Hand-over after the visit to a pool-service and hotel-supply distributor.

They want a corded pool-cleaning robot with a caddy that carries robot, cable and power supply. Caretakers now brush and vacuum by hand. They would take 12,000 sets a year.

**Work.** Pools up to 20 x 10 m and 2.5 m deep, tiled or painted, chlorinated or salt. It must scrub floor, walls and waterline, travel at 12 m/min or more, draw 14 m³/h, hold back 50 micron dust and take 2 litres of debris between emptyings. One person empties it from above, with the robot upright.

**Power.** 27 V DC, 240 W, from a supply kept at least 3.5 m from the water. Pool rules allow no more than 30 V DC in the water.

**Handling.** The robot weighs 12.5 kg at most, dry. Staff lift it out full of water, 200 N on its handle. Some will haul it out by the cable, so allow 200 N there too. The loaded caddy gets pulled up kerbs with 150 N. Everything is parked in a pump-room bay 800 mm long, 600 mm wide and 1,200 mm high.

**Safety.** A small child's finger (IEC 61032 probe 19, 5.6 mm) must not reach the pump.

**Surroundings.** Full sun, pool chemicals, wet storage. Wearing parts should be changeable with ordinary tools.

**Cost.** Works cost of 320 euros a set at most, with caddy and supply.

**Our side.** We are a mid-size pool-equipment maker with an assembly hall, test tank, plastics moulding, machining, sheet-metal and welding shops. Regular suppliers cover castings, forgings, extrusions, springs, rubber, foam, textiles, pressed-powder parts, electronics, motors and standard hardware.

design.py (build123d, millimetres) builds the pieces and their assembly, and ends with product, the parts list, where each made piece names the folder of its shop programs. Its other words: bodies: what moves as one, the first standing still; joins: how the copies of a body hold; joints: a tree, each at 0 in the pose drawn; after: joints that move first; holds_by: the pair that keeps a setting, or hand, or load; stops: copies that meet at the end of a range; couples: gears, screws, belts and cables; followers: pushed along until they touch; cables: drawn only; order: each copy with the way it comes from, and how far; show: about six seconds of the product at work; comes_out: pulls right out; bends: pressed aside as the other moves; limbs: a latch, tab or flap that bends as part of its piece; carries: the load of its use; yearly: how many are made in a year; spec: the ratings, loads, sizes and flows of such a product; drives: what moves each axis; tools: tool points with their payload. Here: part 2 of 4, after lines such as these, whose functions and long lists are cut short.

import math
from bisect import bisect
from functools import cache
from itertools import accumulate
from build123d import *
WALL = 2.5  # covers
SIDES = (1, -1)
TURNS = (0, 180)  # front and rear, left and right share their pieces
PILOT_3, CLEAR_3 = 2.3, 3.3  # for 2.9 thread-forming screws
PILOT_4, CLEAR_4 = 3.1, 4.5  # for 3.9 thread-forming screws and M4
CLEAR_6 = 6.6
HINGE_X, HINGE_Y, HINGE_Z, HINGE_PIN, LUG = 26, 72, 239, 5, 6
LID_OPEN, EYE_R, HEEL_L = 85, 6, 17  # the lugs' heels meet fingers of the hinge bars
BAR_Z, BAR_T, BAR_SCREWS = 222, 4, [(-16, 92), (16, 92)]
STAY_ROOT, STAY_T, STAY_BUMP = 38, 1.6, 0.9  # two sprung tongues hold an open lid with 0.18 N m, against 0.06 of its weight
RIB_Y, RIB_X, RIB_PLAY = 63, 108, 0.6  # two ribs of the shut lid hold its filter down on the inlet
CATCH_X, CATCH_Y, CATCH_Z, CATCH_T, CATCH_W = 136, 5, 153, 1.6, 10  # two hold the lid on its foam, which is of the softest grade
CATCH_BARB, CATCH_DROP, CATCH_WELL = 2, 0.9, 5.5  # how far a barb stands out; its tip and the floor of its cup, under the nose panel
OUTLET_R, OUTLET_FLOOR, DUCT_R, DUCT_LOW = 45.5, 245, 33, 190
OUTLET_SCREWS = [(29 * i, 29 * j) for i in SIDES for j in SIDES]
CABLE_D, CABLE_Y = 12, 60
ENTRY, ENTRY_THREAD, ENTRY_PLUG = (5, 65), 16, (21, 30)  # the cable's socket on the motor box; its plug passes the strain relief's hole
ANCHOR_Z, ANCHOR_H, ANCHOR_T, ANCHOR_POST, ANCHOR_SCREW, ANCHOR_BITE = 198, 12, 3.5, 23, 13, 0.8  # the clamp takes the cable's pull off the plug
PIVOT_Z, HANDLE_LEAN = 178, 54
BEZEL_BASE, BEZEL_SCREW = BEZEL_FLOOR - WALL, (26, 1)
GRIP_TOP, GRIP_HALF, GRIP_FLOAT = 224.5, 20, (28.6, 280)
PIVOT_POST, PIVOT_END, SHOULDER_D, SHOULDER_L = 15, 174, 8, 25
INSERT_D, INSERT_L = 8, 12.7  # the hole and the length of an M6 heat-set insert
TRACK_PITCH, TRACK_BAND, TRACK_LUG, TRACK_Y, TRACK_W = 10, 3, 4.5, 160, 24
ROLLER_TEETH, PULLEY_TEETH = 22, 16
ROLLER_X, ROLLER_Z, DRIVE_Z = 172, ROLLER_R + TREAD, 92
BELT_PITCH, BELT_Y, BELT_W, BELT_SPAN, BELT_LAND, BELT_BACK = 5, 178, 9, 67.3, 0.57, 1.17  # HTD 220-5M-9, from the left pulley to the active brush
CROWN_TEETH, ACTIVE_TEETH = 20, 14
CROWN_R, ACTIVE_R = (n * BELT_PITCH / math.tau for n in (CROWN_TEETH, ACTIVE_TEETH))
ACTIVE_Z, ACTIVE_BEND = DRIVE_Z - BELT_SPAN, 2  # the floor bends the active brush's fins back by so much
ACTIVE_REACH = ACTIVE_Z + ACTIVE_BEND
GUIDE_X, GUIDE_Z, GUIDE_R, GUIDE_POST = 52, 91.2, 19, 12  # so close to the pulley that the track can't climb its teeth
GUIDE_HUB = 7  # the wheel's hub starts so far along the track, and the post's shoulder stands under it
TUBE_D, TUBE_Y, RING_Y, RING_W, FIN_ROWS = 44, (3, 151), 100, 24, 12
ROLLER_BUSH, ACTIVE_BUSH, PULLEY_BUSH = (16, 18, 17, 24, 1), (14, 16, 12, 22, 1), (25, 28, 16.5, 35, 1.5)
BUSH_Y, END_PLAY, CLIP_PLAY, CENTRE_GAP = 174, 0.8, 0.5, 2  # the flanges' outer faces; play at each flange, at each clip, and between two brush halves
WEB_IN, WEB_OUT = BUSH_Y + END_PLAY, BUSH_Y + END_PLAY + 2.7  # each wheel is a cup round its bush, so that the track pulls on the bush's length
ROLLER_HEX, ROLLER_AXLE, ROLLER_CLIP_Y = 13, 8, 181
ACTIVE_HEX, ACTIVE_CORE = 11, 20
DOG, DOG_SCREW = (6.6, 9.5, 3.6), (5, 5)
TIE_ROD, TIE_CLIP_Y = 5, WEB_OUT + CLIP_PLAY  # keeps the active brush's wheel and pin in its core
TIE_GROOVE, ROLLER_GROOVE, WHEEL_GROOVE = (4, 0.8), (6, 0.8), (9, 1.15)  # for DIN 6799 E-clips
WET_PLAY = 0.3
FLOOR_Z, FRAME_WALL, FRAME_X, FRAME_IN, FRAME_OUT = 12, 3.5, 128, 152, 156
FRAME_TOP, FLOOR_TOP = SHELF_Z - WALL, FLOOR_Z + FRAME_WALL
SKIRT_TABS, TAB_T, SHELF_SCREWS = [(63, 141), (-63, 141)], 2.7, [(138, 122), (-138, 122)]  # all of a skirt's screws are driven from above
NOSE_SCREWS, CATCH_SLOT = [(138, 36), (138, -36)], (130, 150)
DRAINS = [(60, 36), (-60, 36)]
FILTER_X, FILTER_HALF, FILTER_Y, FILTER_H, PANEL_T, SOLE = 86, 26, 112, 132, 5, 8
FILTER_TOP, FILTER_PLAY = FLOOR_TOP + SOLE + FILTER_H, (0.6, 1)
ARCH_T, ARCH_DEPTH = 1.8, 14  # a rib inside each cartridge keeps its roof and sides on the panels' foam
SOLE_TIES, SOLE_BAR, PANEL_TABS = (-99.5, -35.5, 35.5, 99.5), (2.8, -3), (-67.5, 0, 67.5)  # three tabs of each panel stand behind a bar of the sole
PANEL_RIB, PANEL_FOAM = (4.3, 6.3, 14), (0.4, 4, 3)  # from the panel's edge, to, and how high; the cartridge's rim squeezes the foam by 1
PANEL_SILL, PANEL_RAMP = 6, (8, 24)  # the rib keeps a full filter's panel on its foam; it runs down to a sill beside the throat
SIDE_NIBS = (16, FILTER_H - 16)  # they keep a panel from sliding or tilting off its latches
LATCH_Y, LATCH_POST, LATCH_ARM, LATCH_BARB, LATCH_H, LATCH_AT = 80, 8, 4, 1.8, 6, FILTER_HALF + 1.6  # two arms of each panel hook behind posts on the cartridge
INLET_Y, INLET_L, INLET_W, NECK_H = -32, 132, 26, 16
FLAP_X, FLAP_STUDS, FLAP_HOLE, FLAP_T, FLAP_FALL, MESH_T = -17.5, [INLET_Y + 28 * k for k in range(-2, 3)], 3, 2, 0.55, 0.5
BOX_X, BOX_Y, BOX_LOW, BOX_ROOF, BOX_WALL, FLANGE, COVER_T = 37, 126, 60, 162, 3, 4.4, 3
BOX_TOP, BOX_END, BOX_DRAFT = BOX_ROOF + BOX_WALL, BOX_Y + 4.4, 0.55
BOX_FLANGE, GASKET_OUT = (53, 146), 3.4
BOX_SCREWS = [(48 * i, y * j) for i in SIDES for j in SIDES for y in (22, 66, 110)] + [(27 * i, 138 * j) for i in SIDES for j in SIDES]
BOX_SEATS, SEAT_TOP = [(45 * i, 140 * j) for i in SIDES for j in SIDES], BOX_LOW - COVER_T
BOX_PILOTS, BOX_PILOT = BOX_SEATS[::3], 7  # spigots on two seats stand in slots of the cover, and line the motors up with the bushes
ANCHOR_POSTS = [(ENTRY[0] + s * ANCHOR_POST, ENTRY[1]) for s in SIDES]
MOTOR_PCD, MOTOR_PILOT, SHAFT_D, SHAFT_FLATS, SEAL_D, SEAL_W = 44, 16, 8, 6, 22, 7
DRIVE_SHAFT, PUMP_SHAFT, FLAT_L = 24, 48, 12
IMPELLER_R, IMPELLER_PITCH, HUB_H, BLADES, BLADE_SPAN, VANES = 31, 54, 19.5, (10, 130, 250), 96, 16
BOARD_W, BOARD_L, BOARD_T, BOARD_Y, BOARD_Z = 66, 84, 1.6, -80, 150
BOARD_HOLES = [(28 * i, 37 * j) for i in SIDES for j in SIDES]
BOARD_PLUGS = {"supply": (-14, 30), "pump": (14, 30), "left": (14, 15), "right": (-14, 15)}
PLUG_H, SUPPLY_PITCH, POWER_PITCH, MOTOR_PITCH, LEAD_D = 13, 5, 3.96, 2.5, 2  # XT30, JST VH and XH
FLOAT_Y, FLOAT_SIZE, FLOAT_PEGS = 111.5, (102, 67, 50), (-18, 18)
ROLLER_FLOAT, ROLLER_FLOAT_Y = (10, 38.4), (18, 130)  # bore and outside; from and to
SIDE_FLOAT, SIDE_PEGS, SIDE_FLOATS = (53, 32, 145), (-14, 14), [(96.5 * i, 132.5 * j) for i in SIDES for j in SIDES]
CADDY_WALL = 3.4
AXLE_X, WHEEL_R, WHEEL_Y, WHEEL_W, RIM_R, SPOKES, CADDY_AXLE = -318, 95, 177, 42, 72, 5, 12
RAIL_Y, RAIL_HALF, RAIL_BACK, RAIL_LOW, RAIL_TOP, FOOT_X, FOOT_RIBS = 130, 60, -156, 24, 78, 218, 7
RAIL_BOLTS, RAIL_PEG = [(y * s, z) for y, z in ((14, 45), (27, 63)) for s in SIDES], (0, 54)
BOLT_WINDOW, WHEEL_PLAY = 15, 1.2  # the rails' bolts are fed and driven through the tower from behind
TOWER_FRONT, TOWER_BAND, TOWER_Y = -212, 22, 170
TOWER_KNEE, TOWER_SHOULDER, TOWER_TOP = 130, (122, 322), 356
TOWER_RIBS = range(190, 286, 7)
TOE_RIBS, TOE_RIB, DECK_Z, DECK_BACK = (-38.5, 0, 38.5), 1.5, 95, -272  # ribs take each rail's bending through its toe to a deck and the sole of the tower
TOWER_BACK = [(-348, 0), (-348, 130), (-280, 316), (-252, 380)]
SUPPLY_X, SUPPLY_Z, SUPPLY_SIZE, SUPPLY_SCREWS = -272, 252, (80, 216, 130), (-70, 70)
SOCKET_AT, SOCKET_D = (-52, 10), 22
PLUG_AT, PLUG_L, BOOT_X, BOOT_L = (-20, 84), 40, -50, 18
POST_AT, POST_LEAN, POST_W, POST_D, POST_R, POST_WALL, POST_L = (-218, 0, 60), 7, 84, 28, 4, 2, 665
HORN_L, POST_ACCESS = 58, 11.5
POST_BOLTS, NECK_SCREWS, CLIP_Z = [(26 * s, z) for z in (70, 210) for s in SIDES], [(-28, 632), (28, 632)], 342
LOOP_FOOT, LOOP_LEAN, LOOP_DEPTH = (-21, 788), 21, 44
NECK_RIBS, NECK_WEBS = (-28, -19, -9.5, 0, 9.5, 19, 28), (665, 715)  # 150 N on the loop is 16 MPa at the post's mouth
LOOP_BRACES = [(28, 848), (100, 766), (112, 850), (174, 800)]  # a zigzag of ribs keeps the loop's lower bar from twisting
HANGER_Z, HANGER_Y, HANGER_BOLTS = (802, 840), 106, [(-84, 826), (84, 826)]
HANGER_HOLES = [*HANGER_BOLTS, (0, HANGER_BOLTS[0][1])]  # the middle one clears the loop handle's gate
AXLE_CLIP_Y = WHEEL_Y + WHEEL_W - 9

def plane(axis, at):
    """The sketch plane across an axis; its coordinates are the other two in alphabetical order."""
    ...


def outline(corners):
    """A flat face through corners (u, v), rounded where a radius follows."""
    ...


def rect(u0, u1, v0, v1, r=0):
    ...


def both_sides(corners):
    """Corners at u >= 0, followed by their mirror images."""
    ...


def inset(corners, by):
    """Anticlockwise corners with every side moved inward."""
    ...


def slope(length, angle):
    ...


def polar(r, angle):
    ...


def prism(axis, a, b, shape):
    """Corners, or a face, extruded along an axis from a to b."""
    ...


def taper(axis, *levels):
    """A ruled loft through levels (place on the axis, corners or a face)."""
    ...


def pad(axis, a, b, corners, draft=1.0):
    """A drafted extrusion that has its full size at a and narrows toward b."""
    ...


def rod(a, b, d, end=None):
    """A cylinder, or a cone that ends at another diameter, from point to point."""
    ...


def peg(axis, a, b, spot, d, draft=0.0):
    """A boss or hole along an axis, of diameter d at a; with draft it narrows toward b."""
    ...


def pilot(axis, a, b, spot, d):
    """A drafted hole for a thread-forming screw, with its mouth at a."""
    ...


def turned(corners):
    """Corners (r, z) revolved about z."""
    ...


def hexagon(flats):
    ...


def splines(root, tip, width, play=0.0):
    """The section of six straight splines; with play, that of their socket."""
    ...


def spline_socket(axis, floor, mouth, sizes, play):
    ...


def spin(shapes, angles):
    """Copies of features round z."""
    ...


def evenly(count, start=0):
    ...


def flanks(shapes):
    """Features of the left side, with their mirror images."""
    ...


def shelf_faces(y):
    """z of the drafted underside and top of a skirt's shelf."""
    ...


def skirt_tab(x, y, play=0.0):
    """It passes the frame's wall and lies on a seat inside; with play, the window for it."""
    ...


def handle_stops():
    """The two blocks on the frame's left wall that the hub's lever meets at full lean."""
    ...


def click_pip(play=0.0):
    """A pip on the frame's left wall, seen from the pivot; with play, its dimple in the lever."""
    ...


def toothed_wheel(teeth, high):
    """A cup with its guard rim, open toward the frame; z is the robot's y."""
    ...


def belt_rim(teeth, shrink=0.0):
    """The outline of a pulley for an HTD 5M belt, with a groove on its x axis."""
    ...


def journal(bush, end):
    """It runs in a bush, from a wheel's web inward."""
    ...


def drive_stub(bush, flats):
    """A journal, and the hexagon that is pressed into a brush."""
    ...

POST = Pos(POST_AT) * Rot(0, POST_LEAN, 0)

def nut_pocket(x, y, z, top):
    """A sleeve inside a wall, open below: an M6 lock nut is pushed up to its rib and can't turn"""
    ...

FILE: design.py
def toe_form(depth=0.0):
    """The left toe, to which a rail is bolted; with depth, the room in it, open below."""
    side = [(RAIL_BACK + 8, 0), (RAIL_BACK + 8, RAIL_TOP - 4), (RAIL_BACK - 28, RAIL_TOP + 5), (TOWER_FRONT + 6, RAIL_TOP + 21), (TOWER_FRONT - 8, RAIL_TOP + 48), (-260, 0)]
    low, back = RAIL_LOW + 1 - 2 * depth, TOWER_FRONT - CADDY_WALL + depth

    def section(x, top):
        half = RAIL_HALF - depth - slope(x - TOWER_FRONT + 10, 0.8)
        return [(RAIL_Y + y, *rest) for y, *rest in both_sides([(half, low), (half - slope(top - low, 0.8), top, 14 - depth)])]

    with BuildPart() as toe:
        add(taper("x", *[(x, section(x, top)) for x, top, _ in inset(side, depth)[1:5]]))
        add(prism("y", 0, 300, [(RAIL_BACK - 0.88 * depth, 0), (0, 0), (0, 200), (RAIL_BACK - 1.45 * depth, 200)]), mode=Mode.SUBTRACT)
        if depth:
            add(prism("y", 0, 300, [(-300, 0), (back - 0.7, 0), (back + 1.5, 200), (-300, 200)]), mode=Mode.SUBTRACT)
        else:
            add(prism("z", 0, 200, [(-300, 0), (back - 1.6, 0), (back + 0.4, 200), (-300, 200)]), mode=Mode.SUBTRACT)
    return toe.solid()


@cache
def tower_form(depth=0.0):
    """The tower with the post's channel and the wells for the supply; with depth, the room in it, open at the back."""
    def arch(chamfer, sole):
        corners = both_sides([(TOWER_Y, sole - chamfer, 26), (TOWER_Y, TOWER_KNEE, 200), (*TOWER_SHOULDER, 50), (0, TOWER_TOP, 320)])
        return inset(corners, chamfer + depth)

    with BuildPart() as tower:
        add(taper("x", (TOWER_FRONT - depth, arch(TOWER_BAND - 0.6 * depth, RAIL_LOW + 8)), (TOWER_FRONT - TOWER_BAND - 0.4 * depth, arch(0, RAIL_LOW + 4)),
                  (-380 - depth, arch(-3, RAIL_LOW + 1))))
        add(POST * pad("x", -POST_D - depth, 60, inset(rect(-POST_W / 2 - 0.3, POST_W / 2 + 0.3, 0, 400), -depth), -1), mode=Mode.SUBTRACT)
        add([peg("x", SUPPLY_X + CADDY_WALL - depth, TOWER_FRONT + 5, (y, SUPPLY_Z), 14 + 2 * depth, -1) for y in SUPPLY_SCREWS], mode=Mode.SUBTRACT)
    return tower.part


def behind_tower(shift=0.0):
    return prism("y", -300, 300, [(-500, -100), (TOWER_BACK[0][0] + shift, -100), *[(x + shift, z) for x, z in TOWER_BACK[1:]], (TOWER_BACK[-1][0] + shift, 500), (-500, 500)])


def bolt_windows(deep=TOWER_BAND):
    half = BOLT_WINDOW / 2
    return [pad("x", TOWER_FRONT + 1, TOWER_FRONT - deep, rect(RAIL_Y + y - half, RAIL_Y + y + half, z - half, z + half, 3), -0.6) for y, z in RAIL_BOLTS]


def toe_room():
    """The room in the left toe, between its ribs."""
    ribs = [pad("z", RAIL_LOW + 1, 140, rect(TOWER_FRONT - 10, RAIL_BACK + 10, RAIL_Y + y - TOE_RIB / 2, RAIL_Y + y + TOE_RIB / 2), -0.52) for y in TOE_RIBS]
    return toe_form(CADDY_WALL).cut(*ribs)


def tower_room():
    """The room in the tower, less a deck behind the toes' roofs, and the webs that carry the toes' ribs on between deck and sole."""
    deck = pad("x", DECK_BACK, TOWER_FRONT, rect(-200, 200, DECK_Z - TOE_RIB / 2, DECK_Z + TOE_RIB / 2), -0.52)
    webs = [pad("x", DECK_BACK, TOWER_FRONT, rect(RAIL_Y + y - TOE_RIB / 2, RAIL_Y + y + TOE_RIB / 2, 0, DECK_Z - 0.5), -0.52) for y in TOE_RIBS[:2]]
    return tower_form(CADDY_WALL).cut(deck, *flanks(webs))


def make_tower():
    def flank(x, z):
        y = TOWER_Y + (TOWER_SHOULDER[0] - TOWER_Y) * (z - TOWER_KNEE) / (TOWER_SHOULDER[1] - TOWER_KNEE)
        return x, y - 0.3 + 0.02 * (TOWER_FRONT - TOWER_BAND - x), z

    with BuildPart() as tower:
        add([tower_form(), *flanks([toe_form()])])
        add(flanks([rod(flank(TOWER_FRONT - TOWER_BAND - 5, z), flank(-340, z), 2.4) for z in TOWER_RIBS]))
        add(flanks([peg("y", TOWER_Y, WHEEL_Y - WHEEL_PLAY, (AXLE_X, WHEEL_R), CADDY_AXLE + 8.6, 2)]))
        add([peg("x", RAIL_BACK - 1, RAIL_BACK + 8, (y + RAIL_PEG[0], RAIL_PEG[1]), 12.1, 0.6) for y in (RAIL_Y, -RAIL_Y)])
        add([tower_room(), *flanks([toe_room()])], mode=Mode.SUBTRACT)
        add([behind_tower(), *flanks(bolt_windows())], mode=Mode.SUBTRACT)
        add([peg("x", RAIL_BACK + 8, RAIL_BACK + 1, (y + RAIL_PEG[0], RAIL_PEG[1]), 7, 1) for y in (RAIL_Y, -RAIL_Y)], mode=Mode.SUBTRACT)
        add(flanks([peg("x", RAIL_BACK - 6, RAIL_BACK + 5, (RAIL_Y + y, z), CLEAR_6) for y, z in RAIL_BOLTS]), mode=Mode.SUBTRACT)
        add(peg("y", -200, 200, (AXLE_X, WHEEL_R), CADDY_AXLE + 0.2), mode=Mode.SUBTRACT)
        add([peg("x", SUPPLY_X - 1, SUPPLY_X + 5, (y, SUPPLY_Z), CLEAR_4) for y in SUPPLY_SCREWS], mode=Mode.SUBTRACT)
        add([peg("x", -300, -190, (y, (POST * Pos(-POST_D - 1.5, 0, z)).position.Z), CLEAR_6 + 0.4) for y, z in POST_BOLTS], mode=Mode.SUBTRACT)
    return tower.part


def hub_form(depth=0.0):
    """The caddy wheel, with its outer face up; with depth, the room in it."""
    face, pocket = WHEEL_W - 2, [(*polar(30, -19), 3), (*polar(69, -27), 4), (*polar(67, 0), 45), (*polar(69, 27), 4), (*polar(30, 19), 3)]
    with BuildPart() as hub:
        add(peg("z", face - depth, 2 - depth, (0, 0), 2 * (RIM_R - depth), -0.8))
        add(spin([pad("z", 16 - depth, face + 1, inset(pocket, 4.5 - depth), -7)], evenly(SPOKES)), mode=Mode.SUBTRACT)
        add(peg("z", face - 7 - depth, face + 1, (0, 0), 40 + 2 * depth, -0.6), mode=Mode.SUBTRACT)
    return hub.part


def make_wheel():
    with BuildPart() as wheel:
        add(hub_form())
        add(hub_form(WALL), mode=Mode.SUBTRACT)
        add(turned([(RIM_R - 1, 2), (RIM_R + 1.85, 2), (RIM_R + 1.75, 4.5), (RIM_R - 1, 4.5)]))  # a rib that keys the tyre
        add(turned([(20.5, WHEEL_W - 5.5), (19.4, WHEEL_W - 5.5), (19.45, WHEEL_W - 4.6), (20.5, WHEEL_W - 2.6)]))  # the hub cap snaps behind this bead
        add(peg("z", 0, WHEEL_W - 10, (0, 0), CADDY_AXLE + 6, -0.6))
        add([peg("z", 16, end, (0, 0), CADDY_AXLE + 0.2, -0.52) for end in (0, WHEEL_W)], mode=Mode.SUBTRACT)
    return wheel.part


def make_tyre():
    with BuildPart() as tyre:
        add(turned([(RIM_R - 1.1, 0), (WHEEL_R - 0.5, 0, 2), (WHEEL_R, WHEEL_W / 2), (WHEEL_R - 0.5, WHEEL_W, 4), (RIM_R - 1.5, WHEEL_W, 1)]))
        add(turned(rect(0, RIM_R + 1.3, 2, 4.5)), mode=Mode.SUBTRACT)
        pocket = [polar(RIM_R + 3.4, -6.4), polar(WHEEL_R - 3.8, -6.6), polar(WHEEL_R - 3.8, 6.6), polar(RIM_R + 3.4, 6.4)]
        add(spin([pad("z", 0, WHEEL_W - 3.6, pocket)], evenly(24)), mode=Mode.SUBTRACT)  # cored from the back
    return tyre.part


def make_hub_cap():
    with BuildPart() as cap:
        add(turned([(5, 4.5), (17.6, 4.5), (17.8, 0), (19.2, 0), (20, 1.8), (20, 3.4), (19.3, 3.4), (19.25, 6.5), (13, 6.5), (12.5, 7.5), (5, 7.5)]))
    return cap.part


def post_section(grow=0.0):
    return inset(rect(-POST_D, 0, -POST_W / 2, POST_W / 2, POST_R), -grow)


def make_post():
    with BuildPart() as post:
        with BuildSketch():
            add(outline(post_section()))
            add(outline(post_section(-POST_WALL)), mode=Mode.SUBTRACT)
        extrude(amount=POST_L)
        add([peg("x", 1, -POST_D - 1, spot, CLEAR_6) for spot in POST_BOLTS], mode=Mode.SUBTRACT)
        add([peg("x", 1, -4, spot, POST_ACCESS) for spot in POST_BOLTS], mode=Mode.SUBTRACT)  # the bolts' heads pass the front wall
        add([peg("x", 1, -4, spot, CLEAR_4) for spot in NECK_SCREWS], mode=Mode.SUBTRACT)
        add(peg("x", -POST_D - 1, 4 - POST_D, (0, CLIP_Z), PILOT_4), mode=Mode.SUBTRACT)
    return post.part


def loop_x(z):
    return LOOP_FOOT[0] - (z - LOOP_FOOT[1]) * slope(1, LOOP_LEAN)


def loop_form(depth=0.0):
    """The loop handle with its neck and spigot; with depth, the room in it, open at the back."""
    stretch = 1 / math.cos(math.radians(LOOP_LEAN))

    def band(corners, x, by):
        sheet = Plane((LOOP_FOOT[0] + x, 0, LOOP_FOOT[1]), x_dir=(0, 1, 0), z_dir=(1, 0, slope(1, LOOP_LEAN)))
        return (sheet * outline(inset([(y, (z - LOOP_FOOT[1]) * stretch, r) for y, z, r in corners], by))).outer_wire()

    rim = both_sides([(56, 758, 60), (169, 796, 52), (148, 956, 40), (0, 964, 900)])
    hole = both_sides([(135, 844, 24), (123, 927, 12)])
    steps = [(-depth, 9 - 0.6 * depth + depth), (-2.5 - 0.8 * depth, 4 + 0.6 * depth), (-9 - 0.3 * depth, 1 + depth), (-LOOP_DEPTH - 30, depth - 0.6)]
    half, inside = POST_W / 2, POST_W / 2 - POST_WALL - 0.2
    neck = both_sides([(half, POST_L, 0), (half, HANGER_Z[0] - 4, 12), (HANGER_Y, HANGER_Z[0] - 2, 6), (HANGER_Y, HANGER_Z[1], 6)])
    with BuildPart() as loop:
        add(Solid.make_loft([band(rim, x, by) for x, by in steps], ruled=True))
        add(Solid.make_loft([band(hole, x + (k == 0) - (k == 3), -by - (k == 0)) for k, (x, by) in enumerate(steps)], ruled=True), mode=Mode.SUBTRACT)
        add(taper("x", (-depth, inset(neck, 3 + 0.4 * depth)), (-2.5 - 0.6 * depth, inset(neck, 0.6 + depth)), (-62, inset(neck, depth - 0.5))))
        add(pad("x", -POST_WALL - depth, -62, inset(rect(1.5 - inside, inside - 1.5, POST_L - 60, POST_L + 20), depth), -1))
    return loop.part


def behind_loop(shift=0.0):
    edge = [(POST_WALL + 0.3 - POST_D, 500), (POST_WALL + 0.3 - POST_D, POST_L), (-POST_D, POST_L + 8), (-POST_D, 715), (loop_x(760) - LOOP_DEPTH, 760), (loop_x(1060) - LOOP_DEPTH, 1060)]
    return prism("y", -300, 300, [(-300, 500), *[(x + shift, z) for x, z in edge], (-300, 1060)])


def loop_brace(a, b):
    """A rib across the loop's channel, from (y, z) to (y, z)."""
    a, b = Vector(a), Vector(b)
    half = (b - a).normalized().rotate(Axis.Z, 90) * 1.3
    return pad("x", 0, -100, [tuple(p)[:2] for p in (a - half, b - half, b + half, a + half)], 0.52)


def make_loop_handle():
    with BuildPart() as room:
        add(loop_form(CADDY_WALL))
        add([pad("x", 0, -60, rect(y - 1.15, y + 1.15, POST_L - 62, HANGER_Z[1] + 20), 0.52) for y in NECK_RIBS], mode=Mode.SUBTRACT)
        add([pad("x", 0, -60, rect(-POST_W / 2, POST_W / 2, z - 1.15, z + 1.15), 0.52) for z in NECK_WEBS], mode=Mode.SUBTRACT)
        add(flanks([loop_brace(a, b) for a, b in zip(LOOP_BRACES, LOOP_BRACES[1:])]), mode=Mode.SUBTRACT)
    with BuildPart() as loop:
        add(loop_form())
        add(room.part, mode=Mode.SUBTRACT)
        add(behind_loop(), mode=Mode.SUBTRACT)
        add([peg("x", -POST_WALL - 1, -18, spot, 8.4, 1) for spot in NECK_SCREWS])
        add([pilot("x", 0, -18, spot, PILOT_4 + 0.05) for spot in NECK_SCREWS], mode=Mode.SUBTRACT)
        add([peg("x", 1, -6, spot, CLEAR_6) for spot in HANGER_BOLTS], mode=Mode.SUBTRACT)
    return loop.part


def hanger_form(depth=0.0):
    """The frame on which the coil hangs; with depth, the room in it, open below."""
    low, high = HANGER_Z
    side = inset([(0, low - 40), (192, low - 40), (160, high + 42, 5), (122, high + 37, 8), (98, high + 16, 10), (0, high)], depth)
    if depth:
        side[0] = (side[0][0] - 0.9, *side[0][1:])
    plan = [(-10, -HANGER_Y - 1), (182, -88, 20), (182, 88, 20), (-10, HANGER_Y + 1)]
    window = [(32, -72, 10), (130, -58, 12), (130, 58, 12), (32, 72, 10)]
    with BuildPart() as hanger:
        add(prism("y", -150, 150, side))
        add(pad("z", low - 20, high + 60, inset(plan, depth), 4), mode=Mode.INTERSECT)
        add(pad("z", low - 30, high + 60, inset(window, -depth), -2), mode=Mode.SUBTRACT)
    return hanger.part


def under_hanger(lift=0.0):
    low = HANGER_Z[0] + lift
    with BuildPart() as under:
        add(prism("y", -200, 200, [(-80, low - 120), (300, low - 120), (300, low + 50), (0, low), (-80, low)]))
        add(prism("x", 150, 300, both_sides([(76, low + 20), (64, low + 40)])))
    return under.solid()


def make_hanger():
    with BuildPart() as ribs:
        for x in (50, 85, 120):
            add(prism("y", -120, 120, [(x - 0.7, HANGER_Z[0] + 24), (x + 0.7, HANGER_Z[0] + 24), (x + 1.3, 900), (x - 1.3, 900)]))
        add([nut_pocket(CADDY_WALL, y, z, HANGER_Z[1] + 2) for y, z in HANGER_BOLTS])
    with BuildPart() as room:
        add(hanger_form(CADDY_WALL))
        add(ribs.part, mode=Mode.SUBTRACT)
    with BuildPart() as hanger:
        add(hanger_form())
        add([room.part, under_hanger()], mode=Mode.SUBTRACT)
        add([peg("x", -1, 6, spot, CLEAR_6) for spot in HANGER_HOLES], mode=Mode.SUBTRACT)
    return hanger.part


def horns():
    return [rect(y - 9, y + 9, -8, 14, 3) for y in (POST_W / 2 - 8, 8 - POST_W / 2)]


def make_cord_hook():
    back, half = -POST_D - CADDY_WALL, POST_W / 2
    with BuildPart() as hook:
        add(pad("x", 0, back, rect(-half - 3.4, half + 3.4, -10, 26), 0.6))
        add(pad("x", 0, -POST_D, rect(-half - 0.5, half + 0.5, -20, 36), 0.6), mode=Mode.SUBTRACT)
        add([pad("x", back + 1, back - HORN_L, horn) for horn in horns()])
        add([pad("x", -POST_D, back - HORN_L + WALL, inset(horn, WALL)) for horn in horns()], mode=Mode.SUBTRACT)
        add(peg("x", back - 1, 0, (0, 0), CLEAR_4), mode=Mode.SUBTRACT)
    return hook.part


def make_power_supply():
    deep, wide, high = SUPPLY_SIZE
    with BuildPart() as supply:
        Box(deep, wide, high, align=(Align.MAX, Align.CENTER, Align.CENTER))
        fillet(supply.edges().filter_by(Axis.Y).group_by(Axis.Z)[-1].sort_by(Axis.X)[0], 50)
        fillet(supply.edges().filter_by(Axis.Y).group_by(Axis.Z)[0], 12)
        fillet([e for e in supply.edges() if abs(e.center().Y) > wide / 2 - 1], 8)
        add(peg("y", 4 - wide / 2, -wide / 2 - 12, SOCKET_AT, SOCKET_D))
        add([peg("z", high / 2 - 4, high / 2 + 12, PLUG_AT, SOCKET_D), peg("y", wide / 2 - 1, wide / 2 + BOOT_L, (BOOT_X, 0), 14, 6)])
        add([peg("x", 0, -12, (y, 0), 4) for y in SUPPLY_SCREWS], mode=Mode.SUBTRACT)
    return supply.part


def make_wheel_axle():
    return grooved_axle(CADDY_AXLE, AXLE_CLIP_Y, *WHEEL_GROOVE)


# ---------------------------------------------------------------- frame and drive parts

def frame_room(depth=0.0):
    """The inside of the frame, which the core forms; with depth it reaches that far into the walls."""
    inner = FRAME_X - FRAME_WALL
    with BuildPart() as room:
        add(pad("z", FLOOR_TOP - depth, 260, inset(rect(-inner, inner, -FRAME_IN, FRAME_IN, 3), -depth), -0.55))
        add(prism("y", -200, 200, inset(tunnel(), depth - FRAME_WALL)), mode=Mode.SUBTRACT)
        add(spin([pad("z", FLOOR_Z, FLOOR_TOP + 12 - depth / 5, inset(inlet(FILTER_X), depth))], TURNS), mode=Mode.SUBTRACT)
        seat, clear = BOX_SEATS[0], BOX_FLANGE[1] + 0.8
        ribs = [pad("z", low, top, inset(rect(x - half, x + half, y, FRAME_OUT + 5), depth), 0.55)
                for place, half, y, low, top in ((10.5, 2.2, clear, ACTIVE_Z + 12, PIVOT_Z + 15), (seat[0], 2.2, clear, FLOOR_Z, FRAME_TOP), (seat[0], 1.4, seat[1], FLOOR_Z, SEAT_TOP - 1))
                for x in (place, -place)]
        add(flanks(ribs), mode=Mode.SUBTRACT)  # they take the handle's lift down to the floor, and back the guide wheels' posts
        add([peg("z", FLOOR_TOP + 30 - depth, 0, (x + u, y), 5.2 - 2 * depth, -0.6) for x, y in SIDE_FLOATS for u in SIDE_PEGS], mode=Mode.SUBTRACT)
        add([peg("z", SEAT_TOP - depth, 0, spot, 11.4 - 2 * depth, -1) for spot in frame_seats()], mode=Mode.SUBTRACT)
        add([peg("z", SEAT_TOP + 2 - depth, SEAT_TOP - 1, spot, BOX_PILOT - 0.3 - 2 * depth, -2) for spot in BOX_PILOTS], mode=Mode.SUBTRACT)
    return room.part


def frame_seats():
    return BOX_SEATS + [(x, s * y) for x, y in SKIRT_TABS for s in SIDES]


def frame_ears():
    """Where screws go into the ears at the frame's front, and how high these stand: (x, y), z."""
    x, y = SHELF_SCREWS[0]
    return [*[(spot, FRAME_TOP) for spot in NOSE_SCREWS], *[((x, s * y), shelf_faces(y + 2)[0]) for s in SIDES]]


def catch_cup(wall=0.0):
    """The room under the left catch's slot, shut below so that the pump draws no water there."""
    half = CATCH_Y + CATCH_BARB + 1
    return pad("z", FRAME_TOP, FRAME_TOP - CATCH_WELL - wall, inset(rect(*CATCH_SLOT, RIB_Y - half, RIB_Y + half), -wall))


def frame_bushes():
    """(x, z) and sizes of the bushes in each flank."""
    return [((0, DRIVE_Z), PULLEY_BUSH), ((0, ACTIVE_Z), ACTIVE_BUSH), *[((s * ROLLER_X, ROLLER_Z), ROLLER_BUSH) for s in SIDES]]


def guide_post(x):
    """The post with its shoulder and six gussets, which stand in the wheel's pocket and run on under the track as low ribs."""
    shoulder, low = TRACK_Y + GUIDE_HUB - 0.4, TRACK_Y - 0.9
    gusset = [(0, FRAME_OUT), (30, FRAME_OUT), (24, low), (GUIDE_R - 4, low), (GUIDE_POST / 2, shoulder - 0.5), (0, shoulder - 0.5)]
    rib = prism("z", -2, 2, gusset) & pad("y", FRAME_OUT - 1, shoulder, rect(-1, 40, -1.3, 1.3), 0.55)
    return [peg("y", FRAME_OUT, shoulder, (x, GUIDE_Z), GUIDE_POST + 2.6, 0.55), peg("y", FRAME_OUT, TRACK_Y + 20.4, (x, GUIDE_Z), GUIDE_POST, 0.55),
            *[rib.rotate(Axis.Y, a).translate((x, 0, GUIDE_Z)) for a in evenly(6, 30)]]


def tunnel():
    return both_sides([(ACTIVE_REACH + 3, 0), (ACTIVE_REACH + 1.6, ACTIVE_Z + ACTIVE_REACH + 1.5, ACTIVE_REACH)])


def inlet(x=0):
    return rect(x - INLET_W / 2, x + INLET_W / 2, INLET_Y - INLET_L / 2, INLET_Y + INLET_L / 2, 5)


def arm_face():
    """All that lies between the drafted inner faces of the arms and of the tunnel's ends."""
    return prism("x", -300, 300, both_sides([(FRAME_IN + 1.1, -20), (FRAME_IN - 1.7, 260)]))


def make_frame():
    side = both_sides([(FRAME_X, FLOOR_Z, 6), (FRAME_X + slope(FRAME_TOP, 0.55), FRAME_TOP), (64, FRAME_TOP), (44, PIVOT_Z + 19, 10)])
    arm = [(FRAME_X - 2, FLOOR_Z + 8), (ROLLER_X + 17, ROLLER_Z - 17, 15), (ROLLER_X + 17, ROLLER_Z + 14, 15), (FRAME_X - 2, 76)]
    reach, half = FILTER_HALF + PANEL_T + FILTER_PLAY[0], FILTER_Y + FILTER_PLAY[1]
    seat = rect(FILTER_X - reach, FILTER_X + reach, -half, half)
    bezel = [(s * BEZEL_SCREW[0], PIVOT_Z + BEZEL_SCREW[1]) for s in SIDES]
    pips = [click_pip().rotate(Axis.Y, angle).translate((0, 0, PIVOT_Z)) for angle in (-HANDLE_LEAN, 0, HANDLE_LEAN)]
    ports = [peg("y", FRAME_IN - 1, FRAME_OUT, (x + u, z + v), 8, -1) for x, z in DRAINS for u, v in (polar(8.6, a) for a in evenly(5, 90))]
    with BuildPart() as arms:
        add(prism("y", -FRAME_OUT, FRAME_OUT, arm))
        add(arm_face(), mode=Mode.SUBTRACT)
    with BuildPart() as bay:
        add(prism("y", -200, 200, tunnel()))
        add(arm_face(), mode=Mode.INTERSECT)
    with BuildPart() as pocket:  # guides the corners of a filter cartridge
        add(pad("z", FLOOR_TOP - 1, 75, inset(seat, -3), 0.55))
        add(pad("z", FLOOR_TOP - 1, 75, seat, -0.55), mode=Mode.SUBTRACT)
        add(prism("x", 0, 200, both_sides([(FILTER_Y - 9, 0), (FILTER_Y - 7, 80)])), mode=Mode.SUBTRACT)
        add(pad("z", FLOOR_TOP - 1, 76, rect(FILTER_X - 19, FILTER_X + 19, -200, 200), -1), mode=Mode.SUBTRACT)
        add(prism("y", -200, 200, [(0, BOX_LOW - 6), (seat[0][0] + 1, BOX_LOW - 6), (seat[0][0] + 6, 80), (0, 80)]), mode=Mode.SUBTRACT)
    with BuildPart() as frame:
        add(prism("y", -FRAME_OUT, FRAME_OUT, side))
        add([frame_room(), bay.part], mode=Mode.SUBTRACT)
        ears = [shape for (x, y), top in frame_ears()
                for shape in (pad("z", FRAME_TOP, FRAME_TOP - 3, rect(FRAME_X - 1, x + 8, y - 9, y + 9, 0.5)), peg("z", top, FRAME_TOP - 12, (x, y), 8, 1))]
        add(spin([*arms.solids(), *pocket.solids(), *ears, *flanks([catch_cup(2.4)])], TURNS))
        add(flanks([*guide_post(GUIDE_X), *guide_post(-GUIDE_X), *[peg("y", FRAME_OUT, BEZEL_BASE, spot, 7, 1) for spot in bezel], *handle_stops(), *pips,
                    peg("y", FRAME_OUT, PIVOT_END, (0, PIVOT_Z), PIVOT_POST, 0.55),
                    *[peg("y", FRAME_OUT, BUSH_Y - bush[4], spot, bush[1] + 7, 0.6) for spot, bush in frame_bushes()]]))
        add(flanks([*[peg("y", BOX_FLANGE[1], BUSH_Y, spot, bush[1]) for spot, bush in frame_bushes()],
                    *[peg("y", FRAME_IN - 1, FRAME_OUT, spot, 4) for spot in DRAINS], *ports,
                    *[pilot("y", TRACK_Y + 20.4, FRAME_IN + 0.5, (s * GUIDE_X, GUIDE_Z), PILOT_4) for s in SIDES],
                    *[skirt_tab(x, FRAME_IN + 4, WET_PLAY + 0.1) for x, _ in SKIRT_TABS],
                    *[pilot("y", BEZEL_BASE, FRAME_IN - 1, spot, PILOT_3) for spot in bezel]]), mode=Mode.SUBTRACT)
        add(flanks([pilot("y", PIVOT_END, FRAME_OUT + 1, (0, PIVOT_Z), INSERT_D + 0.02)]), mode=Mode.SUBTRACT)
        add(spin([pad("z", FLOOR_Z, FLOOR_TOP + 13, inset(inlet(FILTER_X), 2)), *flanks([catch_cup()]),
                  *[pilot("z", top, FRAME_TOP - 12, spot, PILOT_4) for spot, top in frame_ears()]], TURNS), mode=Mode.SUBTRACT)
        add([hole for spot in frame_seats() for hole in (peg("z", FLOOR_Z, 42, spot, 8, 1), pilot("z", SEAT_TOP + 2, 44.5, spot, PILOT_4))], mode=Mode.SUBTRACT)
    return frame.part


def make_drain_diaphragm():
    wall = FRAME_OUT - FRAME_IN - 0.2
    with BuildPart() as valve:
        add(turned([(0, -wall - 4), (1.5, -wall - 4), (3.1, -wall), (2.25, -wall), (2.25, 0), (15, 0), (15, 0.9), (0, 1.6)]))
    return valve.part


def shaft_section(play):
    """The section of a socket for a motor's 8 mm shaft with two flats."""
    with BuildSketch() as flat:
        Circle(SHAFT_D / 2 + play)
        Rectangle(SHAFT_FLATS + 2 * play, SHAFT_D + 1, mode=Mode.INTERSECT)
    return flat.face()


def shaft_socket(low, high):
    """A moulded socket; a screw draws its floor against the shaft's end."""
    return taper("z", (low, shaft_section(slope(high - low, 0.53))), (high, shaft_section(0)))


def make_drive_dog():
    end = BOX_Y + DRIVE_SHAFT
    with BuildPart() as dog:
        add(prism("z", end - FLAT_L, end, splines(*DOG)))
        add(prism("z", end - FLAT_L, end, shaft_section(0.04)), mode=Mode.SUBTRACT)
    return dog.part


def make_drive_pulley():
    """Its bush carries the track's pull, and the dog only turns it. The crown drives the active brush on the left, and is idle on the right."""
    end, top = BOX_Y + DRIVE_SHAFT, BELT_Y + BELT_W + 0.5
    floor, head = end + END_PLAY + 0.2, end + DOG_SCREW[1] - END_PLAY
    with BuildPart() as pulley:
        add([toothed_wheel(PULLEY_TEETH, WEB_OUT), journal(PULLEY_BUSH, end - FLAT_L + 1)])
        add(taper("z", (WEB_OUT, belt_rim(CROWN_TEETH)), (top, belt_rim(CROWN_TEETH, 0.1))))
        add([spline_socket("z", floor, end - FLAT_L, DOG, WET_PLAY), peg("z", floor, head, (0, 0), DOG_SCREW[0] + 3 * WET_PLAY),
             peg("z", head, top, (0, 0), PULLEY_BUSH[0] - 6, -1.2)], mode=Mode.SUBTRACT)
    return pulley.part


def make_guide_wheel():
    bore, top = (GUIDE_POST + WET_PLAY) / 2, TRACK_W + 0.4
    with BuildPart() as wheel:
        add(turned([(bore, -0.4), (GUIDE_R - 0.25, -0.4), (GUIDE_R, top), (GUIDE_R + 4, top), (GUIDE_R + 4, top + 2), (GUIDE_R - 2.4, top + 2), (GUIDE_R - 2.5, 20),
                    (bore - 0.2, 20)]))
        add(turned([(0, -0.4), (GUIDE_R - 2.5, -0.4), (GUIDE_R - 2.7, 17.5), (bore + 2.4, 17.5), (bore + 2.25, GUIDE_HUB), (0, GUIDE_HUB)]), mode=Mode.SUBTRACT)
    return wheel.part


def make_active_wheel():
    top = BELT_Y + BELT_W + 0.5
    with BuildPart() as wheel:
        add(taper("z", (WEB_IN, belt_rim(ACTIVE_TEETH, 0.12)), (top, belt_rim(ACTIVE_TEETH))))
        add([peg("z", top, top + 1.8, (0, 0), 2 * ACTIVE_R + 4), *drive_stub(ACTIVE_BUSH, ACTIVE_HEX)])
        add([peg("z", TUBE_Y[1] - 18, WEB_OUT, (0, 0), TIE_ROD + WET_PLAY, -0.55), peg("z", WEB_OUT, top + 2, (0, 0), 11.5, -1)], mode=Mode.SUBTRACT)
    return wheel.part

def make_active_pin():
    with BuildPart() as pin:
        add([peg("z", WEB_IN, WEB_OUT, (0, 0), ACTIVE_BUSH[3]), *drive_stub(ACTIVE_BUSH, ACTIVE_HEX)])
        add(peg("z", TUBE_Y[1] - 18, WEB_OUT, (0, 0), TIE_ROD + WET_PLAY, -0.55), mode=Mode.SUBTRACT)
    return pin.part


def make_active_core():
    with BuildPart() as core:
        with BuildSketch():
            Circle(ACTIVE_CORE / 2)
            Polygon(*hexagon(ACTIVE_HEX), mode=Mode.SUBTRACT)
        extrude(amount=TUBE_Y[1], both=True)
    return core.part


def make_active_sleeve():
    with BuildPart() as sleeve:
        with BuildSketch():
            Circle(ACTIVE_CORE / 2 + 2)
            with PolarLocations(ACTIVE_REACH / 2, 8):
                Rectangle(ACTIVE_REACH, 2.2)
            Circle(ACTIVE_CORE / 2 - 0.25, mode=Mode.SUBTRACT)
        extrude(amount=TUBE_Y[1] - 2, both=True)
    return sleeve.part


def axle_profile(d, clip_at, groove_d, groove_w):
    """Half of an axle with a groove for an E-clip: (radius, z) from the middle outward."""
    r, groove, end = d / 2, clip_at + 0.1, clip_at + 4.2
    return [(r, groove), (groove_d / 2, groove), (groove_d / 2, groove + groove_w), (r, groove + groove_w), (r, end - 0.6), (r - 0.6, end), (0, end)]


def grooved_axle(*sizes):
    half = axle_profile(*sizes)
    with BuildPart() as axle:
        add(turned([(r, -z) for r, z in half[::-1]] + half))
    return axle.part


def make_tie_rod():
    return grooved_axle(TIE_ROD, TIE_CLIP_Y, *TIE_GROOVE)


def make_roller_axle():
    return grooved_axle(ROLLER_AXLE, ROLLER_CLIP_Y, *ROLLER_GROOVE)


def stay_tongue():
    """The plan of the tongue whose bump springs out behind the front lug's heel when the lid is open."""
    face, heel = HINGE_Y - LUG / 2 - 0.5, HINGE_X - 2.7
    tip = face + 0.7 + STAY_BUMP
    return [(heel - 4.5, face - STAY_T), (STAY_ROOT, face - STAY_T), (STAY_ROOT, face), (heel + 0.4, face), (heel - 0.7, tip), (heel - 1.5, tip), (heel - 4.5, face)]


def make_hinge_bar():
    face, top, reach = HINGE_Y + LUG / 2 + 0.4, HINGE_Z + 3.5, STAY_ROOT + 4
    web = [(face + 0.18, BAR_Z), (face + 3.9, BAR_Z), (face + 3.5, top), (face + 0.1, top), (face, HINGE_Z)]
    finger, root = HINGE_Y - LUG / 2 + 1.6, stay_tongue()[0][1]
    base = both_sides([(HINGE_X + EYE_R, face + 0.18), (HINGE_X + EYE_R, finger), (STAY_ROOT, finger), (STAY_ROOT, root), (reach, root, 1), (reach, BAR_SCREWS[0][1] + 5, 6)])
    tongue = prism("z", BAR_Z, BAR_Z + BAR_T, stay_tongue())
    with BuildPart() as bar:
        add([prism("z", BAR_Z, BAR_Z + BAR_T, base), tongue, tongue.mirror(Plane.YZ)])
        add(prism("x", -reach, reach, web) & pad("z", BAR_Z, top, rect(-HINGE_X - 4.8, HINGE_X + 4.8, 0, 100)))
        add([peg("y", face + 1, HINGE_Y - LUG / 2, (x, HINGE_Z), HINGE_PIN) for x in (HINGE_X, -HINGE_X)])
        add([peg("z", BAR_Z, BAR_Z + BAR_T, spot, CLEAR_3) for spot in BAR_SCREWS], mode=Mode.SUBTRACT)
    return bar.part


def make_lid_catch():
    """Its legs spring toward each other and hook under both edges of the nose panel's slot; their tips stop on the floor of the frame's cup."""
    t, y, top, hook, barb, low = CATCH_T, CATCH_Y, CATCH_Z, FRAME_TOP - 0.1, FRAME_TOP - CATCH_DROP, FRAME_TOP - CATCH_WELL
    leg = [(y - t - 0.2, top - t), (y - t + 0.1, low), (y - 0.3, low), (y + CATCH_BARB, barb), (y + 0.2, hook), (y, hook), (y - 0.2, top)]
    with BuildPart() as catch:
        add([pad("z", barb, end, rect(-CATCH_W / 2, CATCH_W / 2, -20, 20)) for end in (top, low)])
        add(prism("x", -CATCH_W, CATCH_W, both_sides(leg)), mode=Mode.INTERSECT)
        add(flanks([pad("z", top, FILTER_TOP + RIB_PLAY + 2, rect(2.9, 4.5, 0.85, 2.6))]))  # they straddle the lid's rib, so that it can't turn
        add(peg("z", top - t, top, (0, 0), CLEAR_3), mode=Mode.SUBTRACT)
    return catch.part


def make_roller_float():
    low, high = ROLLER_FLOAT_Y
    return make_ring(*ROLLER_FLOAT, high - low, low)


def make_handle_float():
    with BuildPart() as foam:
        Cylinder(GRIP_FLOAT[0] / 2, GRIP_FLOAT[1])
    return foam.part


# ---------------------------------------------------------------- motor unit

def box_mouth(out=0.0):
    grow = slope(BOX_ROOF - BOX_LOW, BOX_DRAFT) + out
    return inset(rect(-BOX_X, BOX_X, -BOX_Y, BOX_Y, 6), -grow)


def box_flange():
    x, y = BOX_FLANGE
    return rect(-x, x, -y, y, 6)


def motor_holes(start):
    return [polar(MOTOR_PCD / 2, a) for a in evenly(4, start)]


def make_motor_box():
    flange_top, drive_holes = BOX_LOW + FLANGE, [(x, DRIVE_Z + z) for x, z in motor_holes(45)]
    rib = [(BOX_Y + 1.5, DRIVE_Z - 20), (BOX_Y, DRIVE_Z - 19), (BOX_Y, DRIVE_Z + 30), (BOX_Y - 0.4, BOX_ROOF), (BOX_Y + 1.5, BOX_ROOF)]
    with BuildPart() as groove:
        add(prism("z", BOX_LOW, BOX_LOW + 2.4, box_mouth(GASKET_OUT + 1.8)))
        add(prism("z", BOX_LOW, BOX_LOW + 2.4, box_mouth(GASKET_OUT - 1.8)), mode=Mode.SUBTRACT)
    with BuildPart() as box:
        add(pad("z", BOX_LOW, BOX_TOP, box_mouth(BOX_WALL), BOX_DRAFT))
        add(pad("z", BOX_LOW, flange_top, box_flange()))
        add([peg("z", flange_top, flange_top + 10, spot, 8, 1) for spot in BOX_SCREWS])
        add([taper("z", (flange_top, rect(*sorted((x * 0.8, x * 0.96)), y - 1.4, y + 1.4)), (BOX_TOP - 25, rect(*sorted((x * 0.8, x * 0.85)), y - 0.7, y + 0.7)))
             for x, y in BOX_SCREWS if abs(y) < BOX_Y])
        add(flanks([prism("y", BOX_Y + 1, BOX_END, rect(-21, 21, flange_top, DRIVE_Z + 22)), peg("y", BOX_END, BOX_END + SEAL_W, (0, DRIVE_Z), SEAL_D + 6, 1)]))
        add([peg("z", BOX_TOP, BOX_TOP + SEAL_W + 0.5, (0, 0), SEAL_D + 6, 1), *[peg("z", OUTLET_FLOOR - WALL, BOX_TOP, spot, 8.2, -0.55) for spot in OUTLET_SCREWS]])
        add(spin([pad("z", BOX_TOP, DUCT_LOW - 0.5, rect(DUCT_R - 4.5, DUCT_R + 3, -1.3, 1.3), 0.7)], evenly(VANES, 180 / VANES)))  # they guard the impeller
        add([peg("z", BOX_TOP, BOX_TOP + 18, (x, s * FLOAT_Y), 4.4, 0.6) for x in FLOAT_PEGS for s in SIDES])
        add([peg("z", ANCHOR_Z, BOX_TOP, spot, 9.4, -0.55) for spot in ANCHOR_POSTS])
        with BuildSketch(plane("z", BOX_LOW)):
            add(outline(box_mouth()))
        extrude(amount=BOX_ROOF - BOX_LOW, taper=BOX_DRAFT, mode=Mode.SUBTRACT)
        add(groove.part, mode=Mode.SUBTRACT)
        add(flanks([prism("x", x - 0.75, x + 0.75, rib) for x in (-19.2, -11.8, 0, 11.8, 19.2)]))  # the gearmotors stand square on these, each screw between two
        add([peg("z", BOARD_Z + BOARD_T, BOX_ROOF, (x, BOARD_Y + y), 6, -1) for x, y in BOARD_HOLES])
        add(flanks([peg("y", BOX_END - 0.5, 150, (0, DRIVE_Z), SEAL_D), peg("y", BOX_Y - 1, BOX_END, (0, DRIVE_Z), MOTOR_PILOT + 0.1),
                    *[peg("y", BOX_Y - 1, BOX_END, spot, CLEAR_4) for spot in drive_holes]]), mode=Mode.SUBTRACT)
        roof = [((0, 0), MOTOR_PILOT + 0.1), (ENTRY, ENTRY_THREAD + 0.2), *[(spot, CLEAR_4) for spot in motor_holes(0)]]
        add([peg("z", BOX_TOP, 180, (0, 0), SEAL_D), *[peg("z", BOX_ROOF, BOX_TOP, spot, d) for spot, d in roof]], mode=Mode.SUBTRACT)
        add([*[pilot("z", BOX_LOW, BOX_LOW + 12, spot, PILOT_4) for spot in BOX_SCREWS], *[peg("z", BOX_LOW, flange_top, spot, CLEAR_4) for spot in BOX_SEATS],
             *[pilot("z", BOARD_Z + BOARD_T, BOX_ROOF, (x, BOARD_Y + y), PILOT_3) for x, y in BOARD_HOLES]], mode=Mode.SUBTRACT)
        add([hole for spot in OUTLET_SCREWS for hole in (peg("z", BOX_ROOF, 222, spot, 6.2, 0.55), pilot("z", OUTLET_FLOOR - WALL, 224.5, spot, PILOT_4))], mode=Mode.SUBTRACT)
        add([hole for spot in ANCHOR_POSTS for hole in (peg("z", BOX_ROOF, ANCHOR_Z - 15, spot, 5, 0.55), pilot("z", ANCHOR_Z, ANCHOR_Z - 12, spot, PILOT_4))], mode=Mode.SUBTRACT)
    return box.part


def make_box_cover():
    with BuildPart() as cover:
        add(pad("z", 0, COVER_T, box_flange()))
        add(pad("z", COVER_T, COVER_T + 1.6, box_mouth(-0.3), 10))  # a lip that locates it in the box
        add(pad("z", COVER_T, COVER_T + 1.6, box_mouth(-2.3), -10), mode=Mode.SUBTRACT)
        with Locations(*[(*spot, COVER_T) for spot in BOX_SCREWS + BOX_SEATS]):
            Hole(CLEAR_4 / 2)
        with BuildSketch():
            with Locations(*BOX_PILOTS):
                SlotOverall(BOX_PILOT + 1.4, BOX_PILOT, rotation=90)
        extrude(amount=COVER_T, mode=Mode.SUBTRACT)
    return cover.part


def cable_bed():
    """The bore of the cable's anchor and clamp; its two ridges bite into the jacket."""
    r = CABLE_D / 2 + 0.1
    ridges = [corner for z in (0.3 * ANCHOR_H, 0.7 * ANCHOR_H) for corner in ((r, z - 1.2), (r - ANCHOR_BITE, z - 0.3), (r - ANCHOR_BITE, z + 0.3), (r, z + 1.2))]
    return turned([(0, 0), (r, 0), *ridges, (r, ANCHOR_H), (0, ANCHOR_H)])


def clamp_room():
    return pad("y", 0, 40, rect(-ANCHOR_SCREW - 4.6, ANCHOR_SCREW + 4.6, 0, ANCHOR_H), -1)


def make_cable_anchor():
    """It stands on two posts of the motor box, over the plug."""
    half, end = ANCHOR_SCREW + 4, ANCHOR_POST + 5
    with BuildPart() as anchor:
        add([pad("z", 0, ANCHOR_H, rect(-half, half, -3, 1)), peg("z", 0, ANCHOR_H, (0, 0), CABLE_D + 6.4, 1)])
        add([pad("z", 0, ANCHOR_H, rect(x - 3.6, x + 3.6, -13, 1, 1)) for x in (ANCHOR_SCREW, -ANCHOR_SCREW)])
        add(pad("z", 0, ANCHOR_T, both_sides([(half + 1, -14, 3), (end, -5, 3), (end, 5, 3)])))
        add(clamp_room(), mode=Mode.SUBTRACT)
        add([cable_bed(), *[pilot("y", 0, -10.8, (s * ANCHOR_SCREW, ANCHOR_H / 2), PILOT_4) for s in SIDES]], mode=Mode.SUBTRACT)
        add([peg("z", 0, ANCHOR_T, (s * ANCHOR_POST, 0), CLEAR_4) for s in SIDES], mode=Mode.SUBTRACT)
    return anchor.part


def make_cable_clamp():
    half = ANCHOR_SCREW + 4
    with BuildPart() as clamp:
        add([prism("y", 0, 3, rect(-half, half, 0, ANCHOR_H)), peg("z", 0, ANCHOR_H, (0, 0), CABLE_D + 6.4)])
        add(pad("y", 0, CABLE_D, rect(-half, half, 0, ANCHOR_H, 2)), mode=Mode.INTERSECT)
        add([cable_bed(), *[peg("y", 0, 3, (s * ANCHOR_SCREW, ANCHOR_H / 2), CLEAR_4) for s in SIDES]], mode=Mode.SUBTRACT)
    return clamp.part


def make_box_gasket():
    """Drawn free, 3 high; its groove is 2.4 deep."""
    with BuildPart() as gasket:
        with BuildSketch():
            add(outline(box_mouth(GASKET_OUT + 1.2)))
            add(outline(box_mouth(GASKET_OUT - 1.2)), mode=Mode.SUBTRACT)
        extrude(amount=3)
    return gasket.part


def blade(low, high, reach=None):
    """One blade, from low to high about its helix, lofted through radial sections."""
    tips, sections = (-5, -1.2, 0, 0, 0, -0.6, -3.5), []
    for k, tip in enumerate(tips):
        angle = BLADE_SPAN * k / (len(tips) - 1)
        z = 2.4 + IMPELLER_PITCH * angle / 360
        corners = rect(5.4, reach or IMPELLER_R + tip, z + low, z + high)
        sections.append(Wire.make_polygon([(*polar(r, angle), height) for r, height, _ in corners]))
    return Solid.make_loft(sections)


def make_impeller():
    with BuildPart() as impeller:
        add(turned([(0, 0), (7.2, 0), (7, HUB_H, 0.5), (4.6, HUB_H), (4.5, FLAT_L + 3), (0, FLAT_L + 3)]))
        shaded = turned([(6, 0), (7.3, 0), (7.5, HUB_H), (6, HUB_H)]) & blade(-24, 0, IMPELLER_R)  # under a blade the hub's draft runs the other way
        add(spin([blade(-1.2, 1.2), shaded], BLADES))
        add([shaft_socket(0, FLAT_L), peg("z", FLAT_L, 20, (0, 0), CLEAR_4)], mode=Mode.SUBTRACT)
    return impeller.part


def make_control_board():
    with BuildPart() as board:
        with BuildSketch():
            Rectangle(BOARD_W, BOARD_L)
            with Locations(*BOARD_HOLES):
                Circle(1.6, mode=Mode.SUBTRACT)
            for name, pitch, drill in (("supply", SUPPLY_PITCH, 1.8), ("pump", POWER_PITCH, 1.7)):
                with Locations(BOARD_PLUGS[name]), GridLocations(pitch, 0, 2, 1):
                    Circle(drill / 2, mode=Mode.SUBTRACT)
        extrude(amount=BOARD_T)
    return board.part


def foam_block(size, pegs, bore, depth):
    x, y, z = size
    with BuildPart() as block:
        add(pad("z", 0, z, rect(-x / 2, x / 2, -y / 2, y / 2, 5), 0.6))
        add([pilot("z", 0, depth, (u, 0), bore) for u in pegs], mode=Mode.SUBTRACT)
    return block.part


def make_float():
    return foam_block(FLOAT_SIZE, FLOAT_PEGS, 3.6, 20)


def make_side_float():
    return foam_block(SIDE_FLOAT, SIDE_PEGS, 5, 32)


# ---------------------------------------------------------------- filters

def neck(wall=0.0):
    """The throat, open over its whole section, that stands over the frame's inlet."""
    return pad("z", -SOLE, NECK_H + 1, inset(inlet(), -WET_PLAY - wall))


def make_filter_cartridge():
    ring = rect(-FILTER_Y, FILTER_Y, 0, FILTER_H, 6)
    _, (x, y0, r), (_, y1, _), _ = inset(inlet(), -WET_PLAY - 2)
    collar = both_sides([(0, y0 - 0.3), (x, y0, r), (x, y1, r), (0, y1 + 0.3)])
    lip = [(FLAP_X - 4.5, NECK_H - 0.05), (FLAP_X - 4.5, 0), (20, 0), (20, NECK_H - slope(20 - FLAP_X, FLAP_FALL)), (FLAP_X, NECK_H)]
    stud = turned([(0, -1), (1.6, -1), (1.6, FLAP_T + 0.1), (2.3, FLAP_T + 0.1), (2.3, FLAP_T + 0.7), (1.1, FLAP_T + 3), (0, FLAP_T + 3)])
    gap, reach = PANEL_RIB[0] - 0.3, FILTER_HALF + PANEL_T
    nibs = [*[rect(y - 1, y + 1, FILTER_H - gap, FILTER_H - 1) for y in (30, -30)],  # they centre a panel by its rib
            *[rect(*sorted((s * (FILTER_Y - gap), s * (FILTER_Y - 1))), z - 1, z + 1) for s in SIDES for z in SIDE_NIBS]]
    arch = both_sides([(FILTER_Y - 1, FILTER_H - 1, 5), (FILTER_Y - 1, 6), (FILTER_Y - 4, 8), (FILTER_Y - ARCH_DEPTH, FILTER_H - ARCH_DEPTH, 12)])
    with BuildPart() as throat:
        add([pad("z", 1, NECK_H, collar), pad("x", 1 - x, FLAP_X - 4.5, rect(FLAP_STUDS[0] - 4, FLAP_STUDS[-1] + 4, NECK_H - 2.2, NECK_H + 1))])
        add(prism("y", -200, 200, lip), mode=Mode.INTERSECT)
        add([stud.translate((FLAP_X, y, NECK_H)) for y in FLAP_STUDS])  # the flap buttons over them
    with BuildPart() as sole:
        add(pad("z", 0, -SOLE, collar, 0.6))
        add(spin([pad("z", SOLE_BAR[1], -SOLE, rect(FILTER_HALF + SOLE_BAR[0], reach, SOLE_TIES[0] - 1, SOLE_TIES[-1] + 1), 0.6)], TURNS))
        add([pad("z", top, -SOLE, rect(-half, half, y - 0.95, y + 0.95), 0.6) for y in SOLE_TIES for top, half in ((0, FILTER_HALF), (SOLE_BAR[1], reach - 1))])
    with BuildPart() as cartridge:
        for end in (FILTER_HALF, -FILTER_HALF):
            add(pad("x", 0, end, ring, 0.55))
        add(prism("z", 0, 1, rect(-FILTER_HALF, FILTER_HALF, 7 - FILTER_Y, FILTER_Y - 7)))
        for end in (FILTER_HALF, -FILTER_HALF):
            add(pad("x", 0, end, inset(ring, 2.4), -0.55), mode=Mode.SUBTRACT)
        add([pad("x", 0, s * (FILTER_HALF - 1.5), nib, 0.55) for nib in nibs for s in SIDES])
        add([throat.part, sole.part, prism("x", -ARCH_T / 2, ARCH_T / 2, arch)])
        add(prism("x", -1.5, 1.5, both_sides([(56, FILTER_H - 1), (46, FILTER_H + 23, 8)])))  # grip
        add(prism("x", -2, 2, both_sides([(44, FILTER_H + 1.5, 3), (39, FILTER_H + 17, 5)])), mode=Mode.SUBTRACT)
        add([prism("x", -1.5, 1.5, rect(y - LATCH_POST / 2, y + LATCH_POST / 2, FILTER_H - 1, FILTER_H + LATCH_H + 1)) for y in (LATCH_Y, -LATCH_Y)])
        add([neck(), pad("z", -SOLE, 2 - SOLE, inset(inlet(), -WET_PLAY - 0.8), 25)], mode=Mode.SUBTRACT)  # with a lead-in
    return cartridge.part


def flap_outline():
    _, (x, y0, _), (_, y1, _), _ = inset(inlet(), -2)
    return rect(-4.5, x - FLAP_X, y0, y1, 4)


def make_inlet_flap():
    """It hinges along its row of holes. The stream stands it up, clear of the throat; it falls shut when the pump stops."""
    with BuildPart() as flap:
        with BuildSketch():
            add(outline(flap_outline()))
            with Locations(*[(0, y) for y in FLAP_STUDS]):
                Circle(FLAP_HOLE / 2, mode=Mode.SUBTRACT)
        extrude(amount=FLAP_T)
    return flap.part


def panel_line(by):
    """A line so far inside the cartridge's outline, in the plane of a panel."""
    return inset(rect(-FILTER_Y, FILTER_Y, 0, FILTER_H, 7), by)


def panel_tab(x):
    return rect(x - 28, x + 28, 0.5 - SOLE, 0)


def panel_windows():
    wide, high = (2 * FILTER_Y - 24) / 4, (FILTER_H - 24) / 2
    return [rect(y * wide + 2, (y + 1) * wide - 2, 12 + z * high + 2, 12 + (z + 1) * high - 2, 3) for y in range(-2, 2) for z in range(2)]


def latch_faces():
    """x of the inner faces of a panel's two arms; those of the other panel take the posts' other edges."""
    return [y + LATCH_POST / 2 + 0.2 for y in (LATCH_Y, -LATCH_Y)]


def make_filter_panel():
    """Its tabs are stood behind the sole's bar, and it is swung shut until the two arms click."""
    catch, low, rebate = LATCH_AT, FILTER_H + 0.6, 1 - PANEL_FOAM[2]
    arm = [(0.35, -PANEL_T), (LATCH_ARM + 0.6, -PANEL_T), (LATCH_ARM, catch + 5), (0.8, catch + 5), (-LATCH_BARB - 0.2, catch + 1), (-LATCH_BARB - 0.2, catch), (0, catch)]
    sill = [(0, PANEL_SILL), (PANEL_RAMP[0], PANEL_SILL), (PANEL_RAMP[1], PANEL_RIB[2]), (0, PANEL_RIB[2])]
    with BuildPart() as latch:
        add(prism("y", FILTER_H - 2, low + LATCH_H + 2, arm))
        add(pad("z", -PANEL_T, catch + 5, rect(-10, 10, low, low + LATCH_H), 0.55), mode=Mode.INTERSECT)
        add(pad("z", -PANEL_T, rebate, [(0.5, FILTER_H - 1), (8, FILTER_H - 1), (LATCH_ARM + 2, low + LATCH_H - 0.2), (0.5, low + LATCH_H - 0.2)]))
    with BuildPart() as panel:
        add([pad("z", -PANEL_T, rebate, panel_line(0.3)), pad("z", rebate, PANEL_RIB[2], panel_line(PANEL_RIB[0]))])
        add([pad("z", 0, PANEL_RIB[2], panel_line(PANEL_RIB[1]), -0.6), *[pad("z", 0, -PANEL_T, window) for window in panel_windows()]], mode=Mode.SUBTRACT)
        add(prism("x", -FILTER_Y, FILTER_Y, sill), mode=Mode.SUBTRACT)
        add([Pos(x, 0, 0) * latch.solid() for x in latch_faces()])
        add([prism("z", 0.2 - SOLE_BAR[0], -0.1, panel_tab(x)) for x in PANEL_TABS])
        add([prism("z", -PANEL_T, rebate, rect(x - 28, x + 28, SOLE_BAR[1] + 1, 1)) for x in PANEL_TABS])
    return panel.part


def make_panel_seal():
    """Closed-cell foam, drawn free."""
    outside, inside, thickness = PANEL_FOAM
    with BuildPart() as seal:
        with BuildSketch():
            add(outline(panel_line(outside)))
            add(outline(panel_line(inside)), mode=Mode.SUBTRACT)
        extrude(amount=thickness)
    return seal.part


def mesh_outline():
    return rect(9.5 - FILTER_Y, FILTER_Y - 9.5, 9.5, FILTER_H - 9.5, 8)


def make_filter_mesh():
    """Woven polyester with pores of 50 micron, drawn as a plain sheet"""
    with BuildPart() as mesh:
        add(prism("z", 0, MESH_T, mesh_outline()))
    return mesh.part
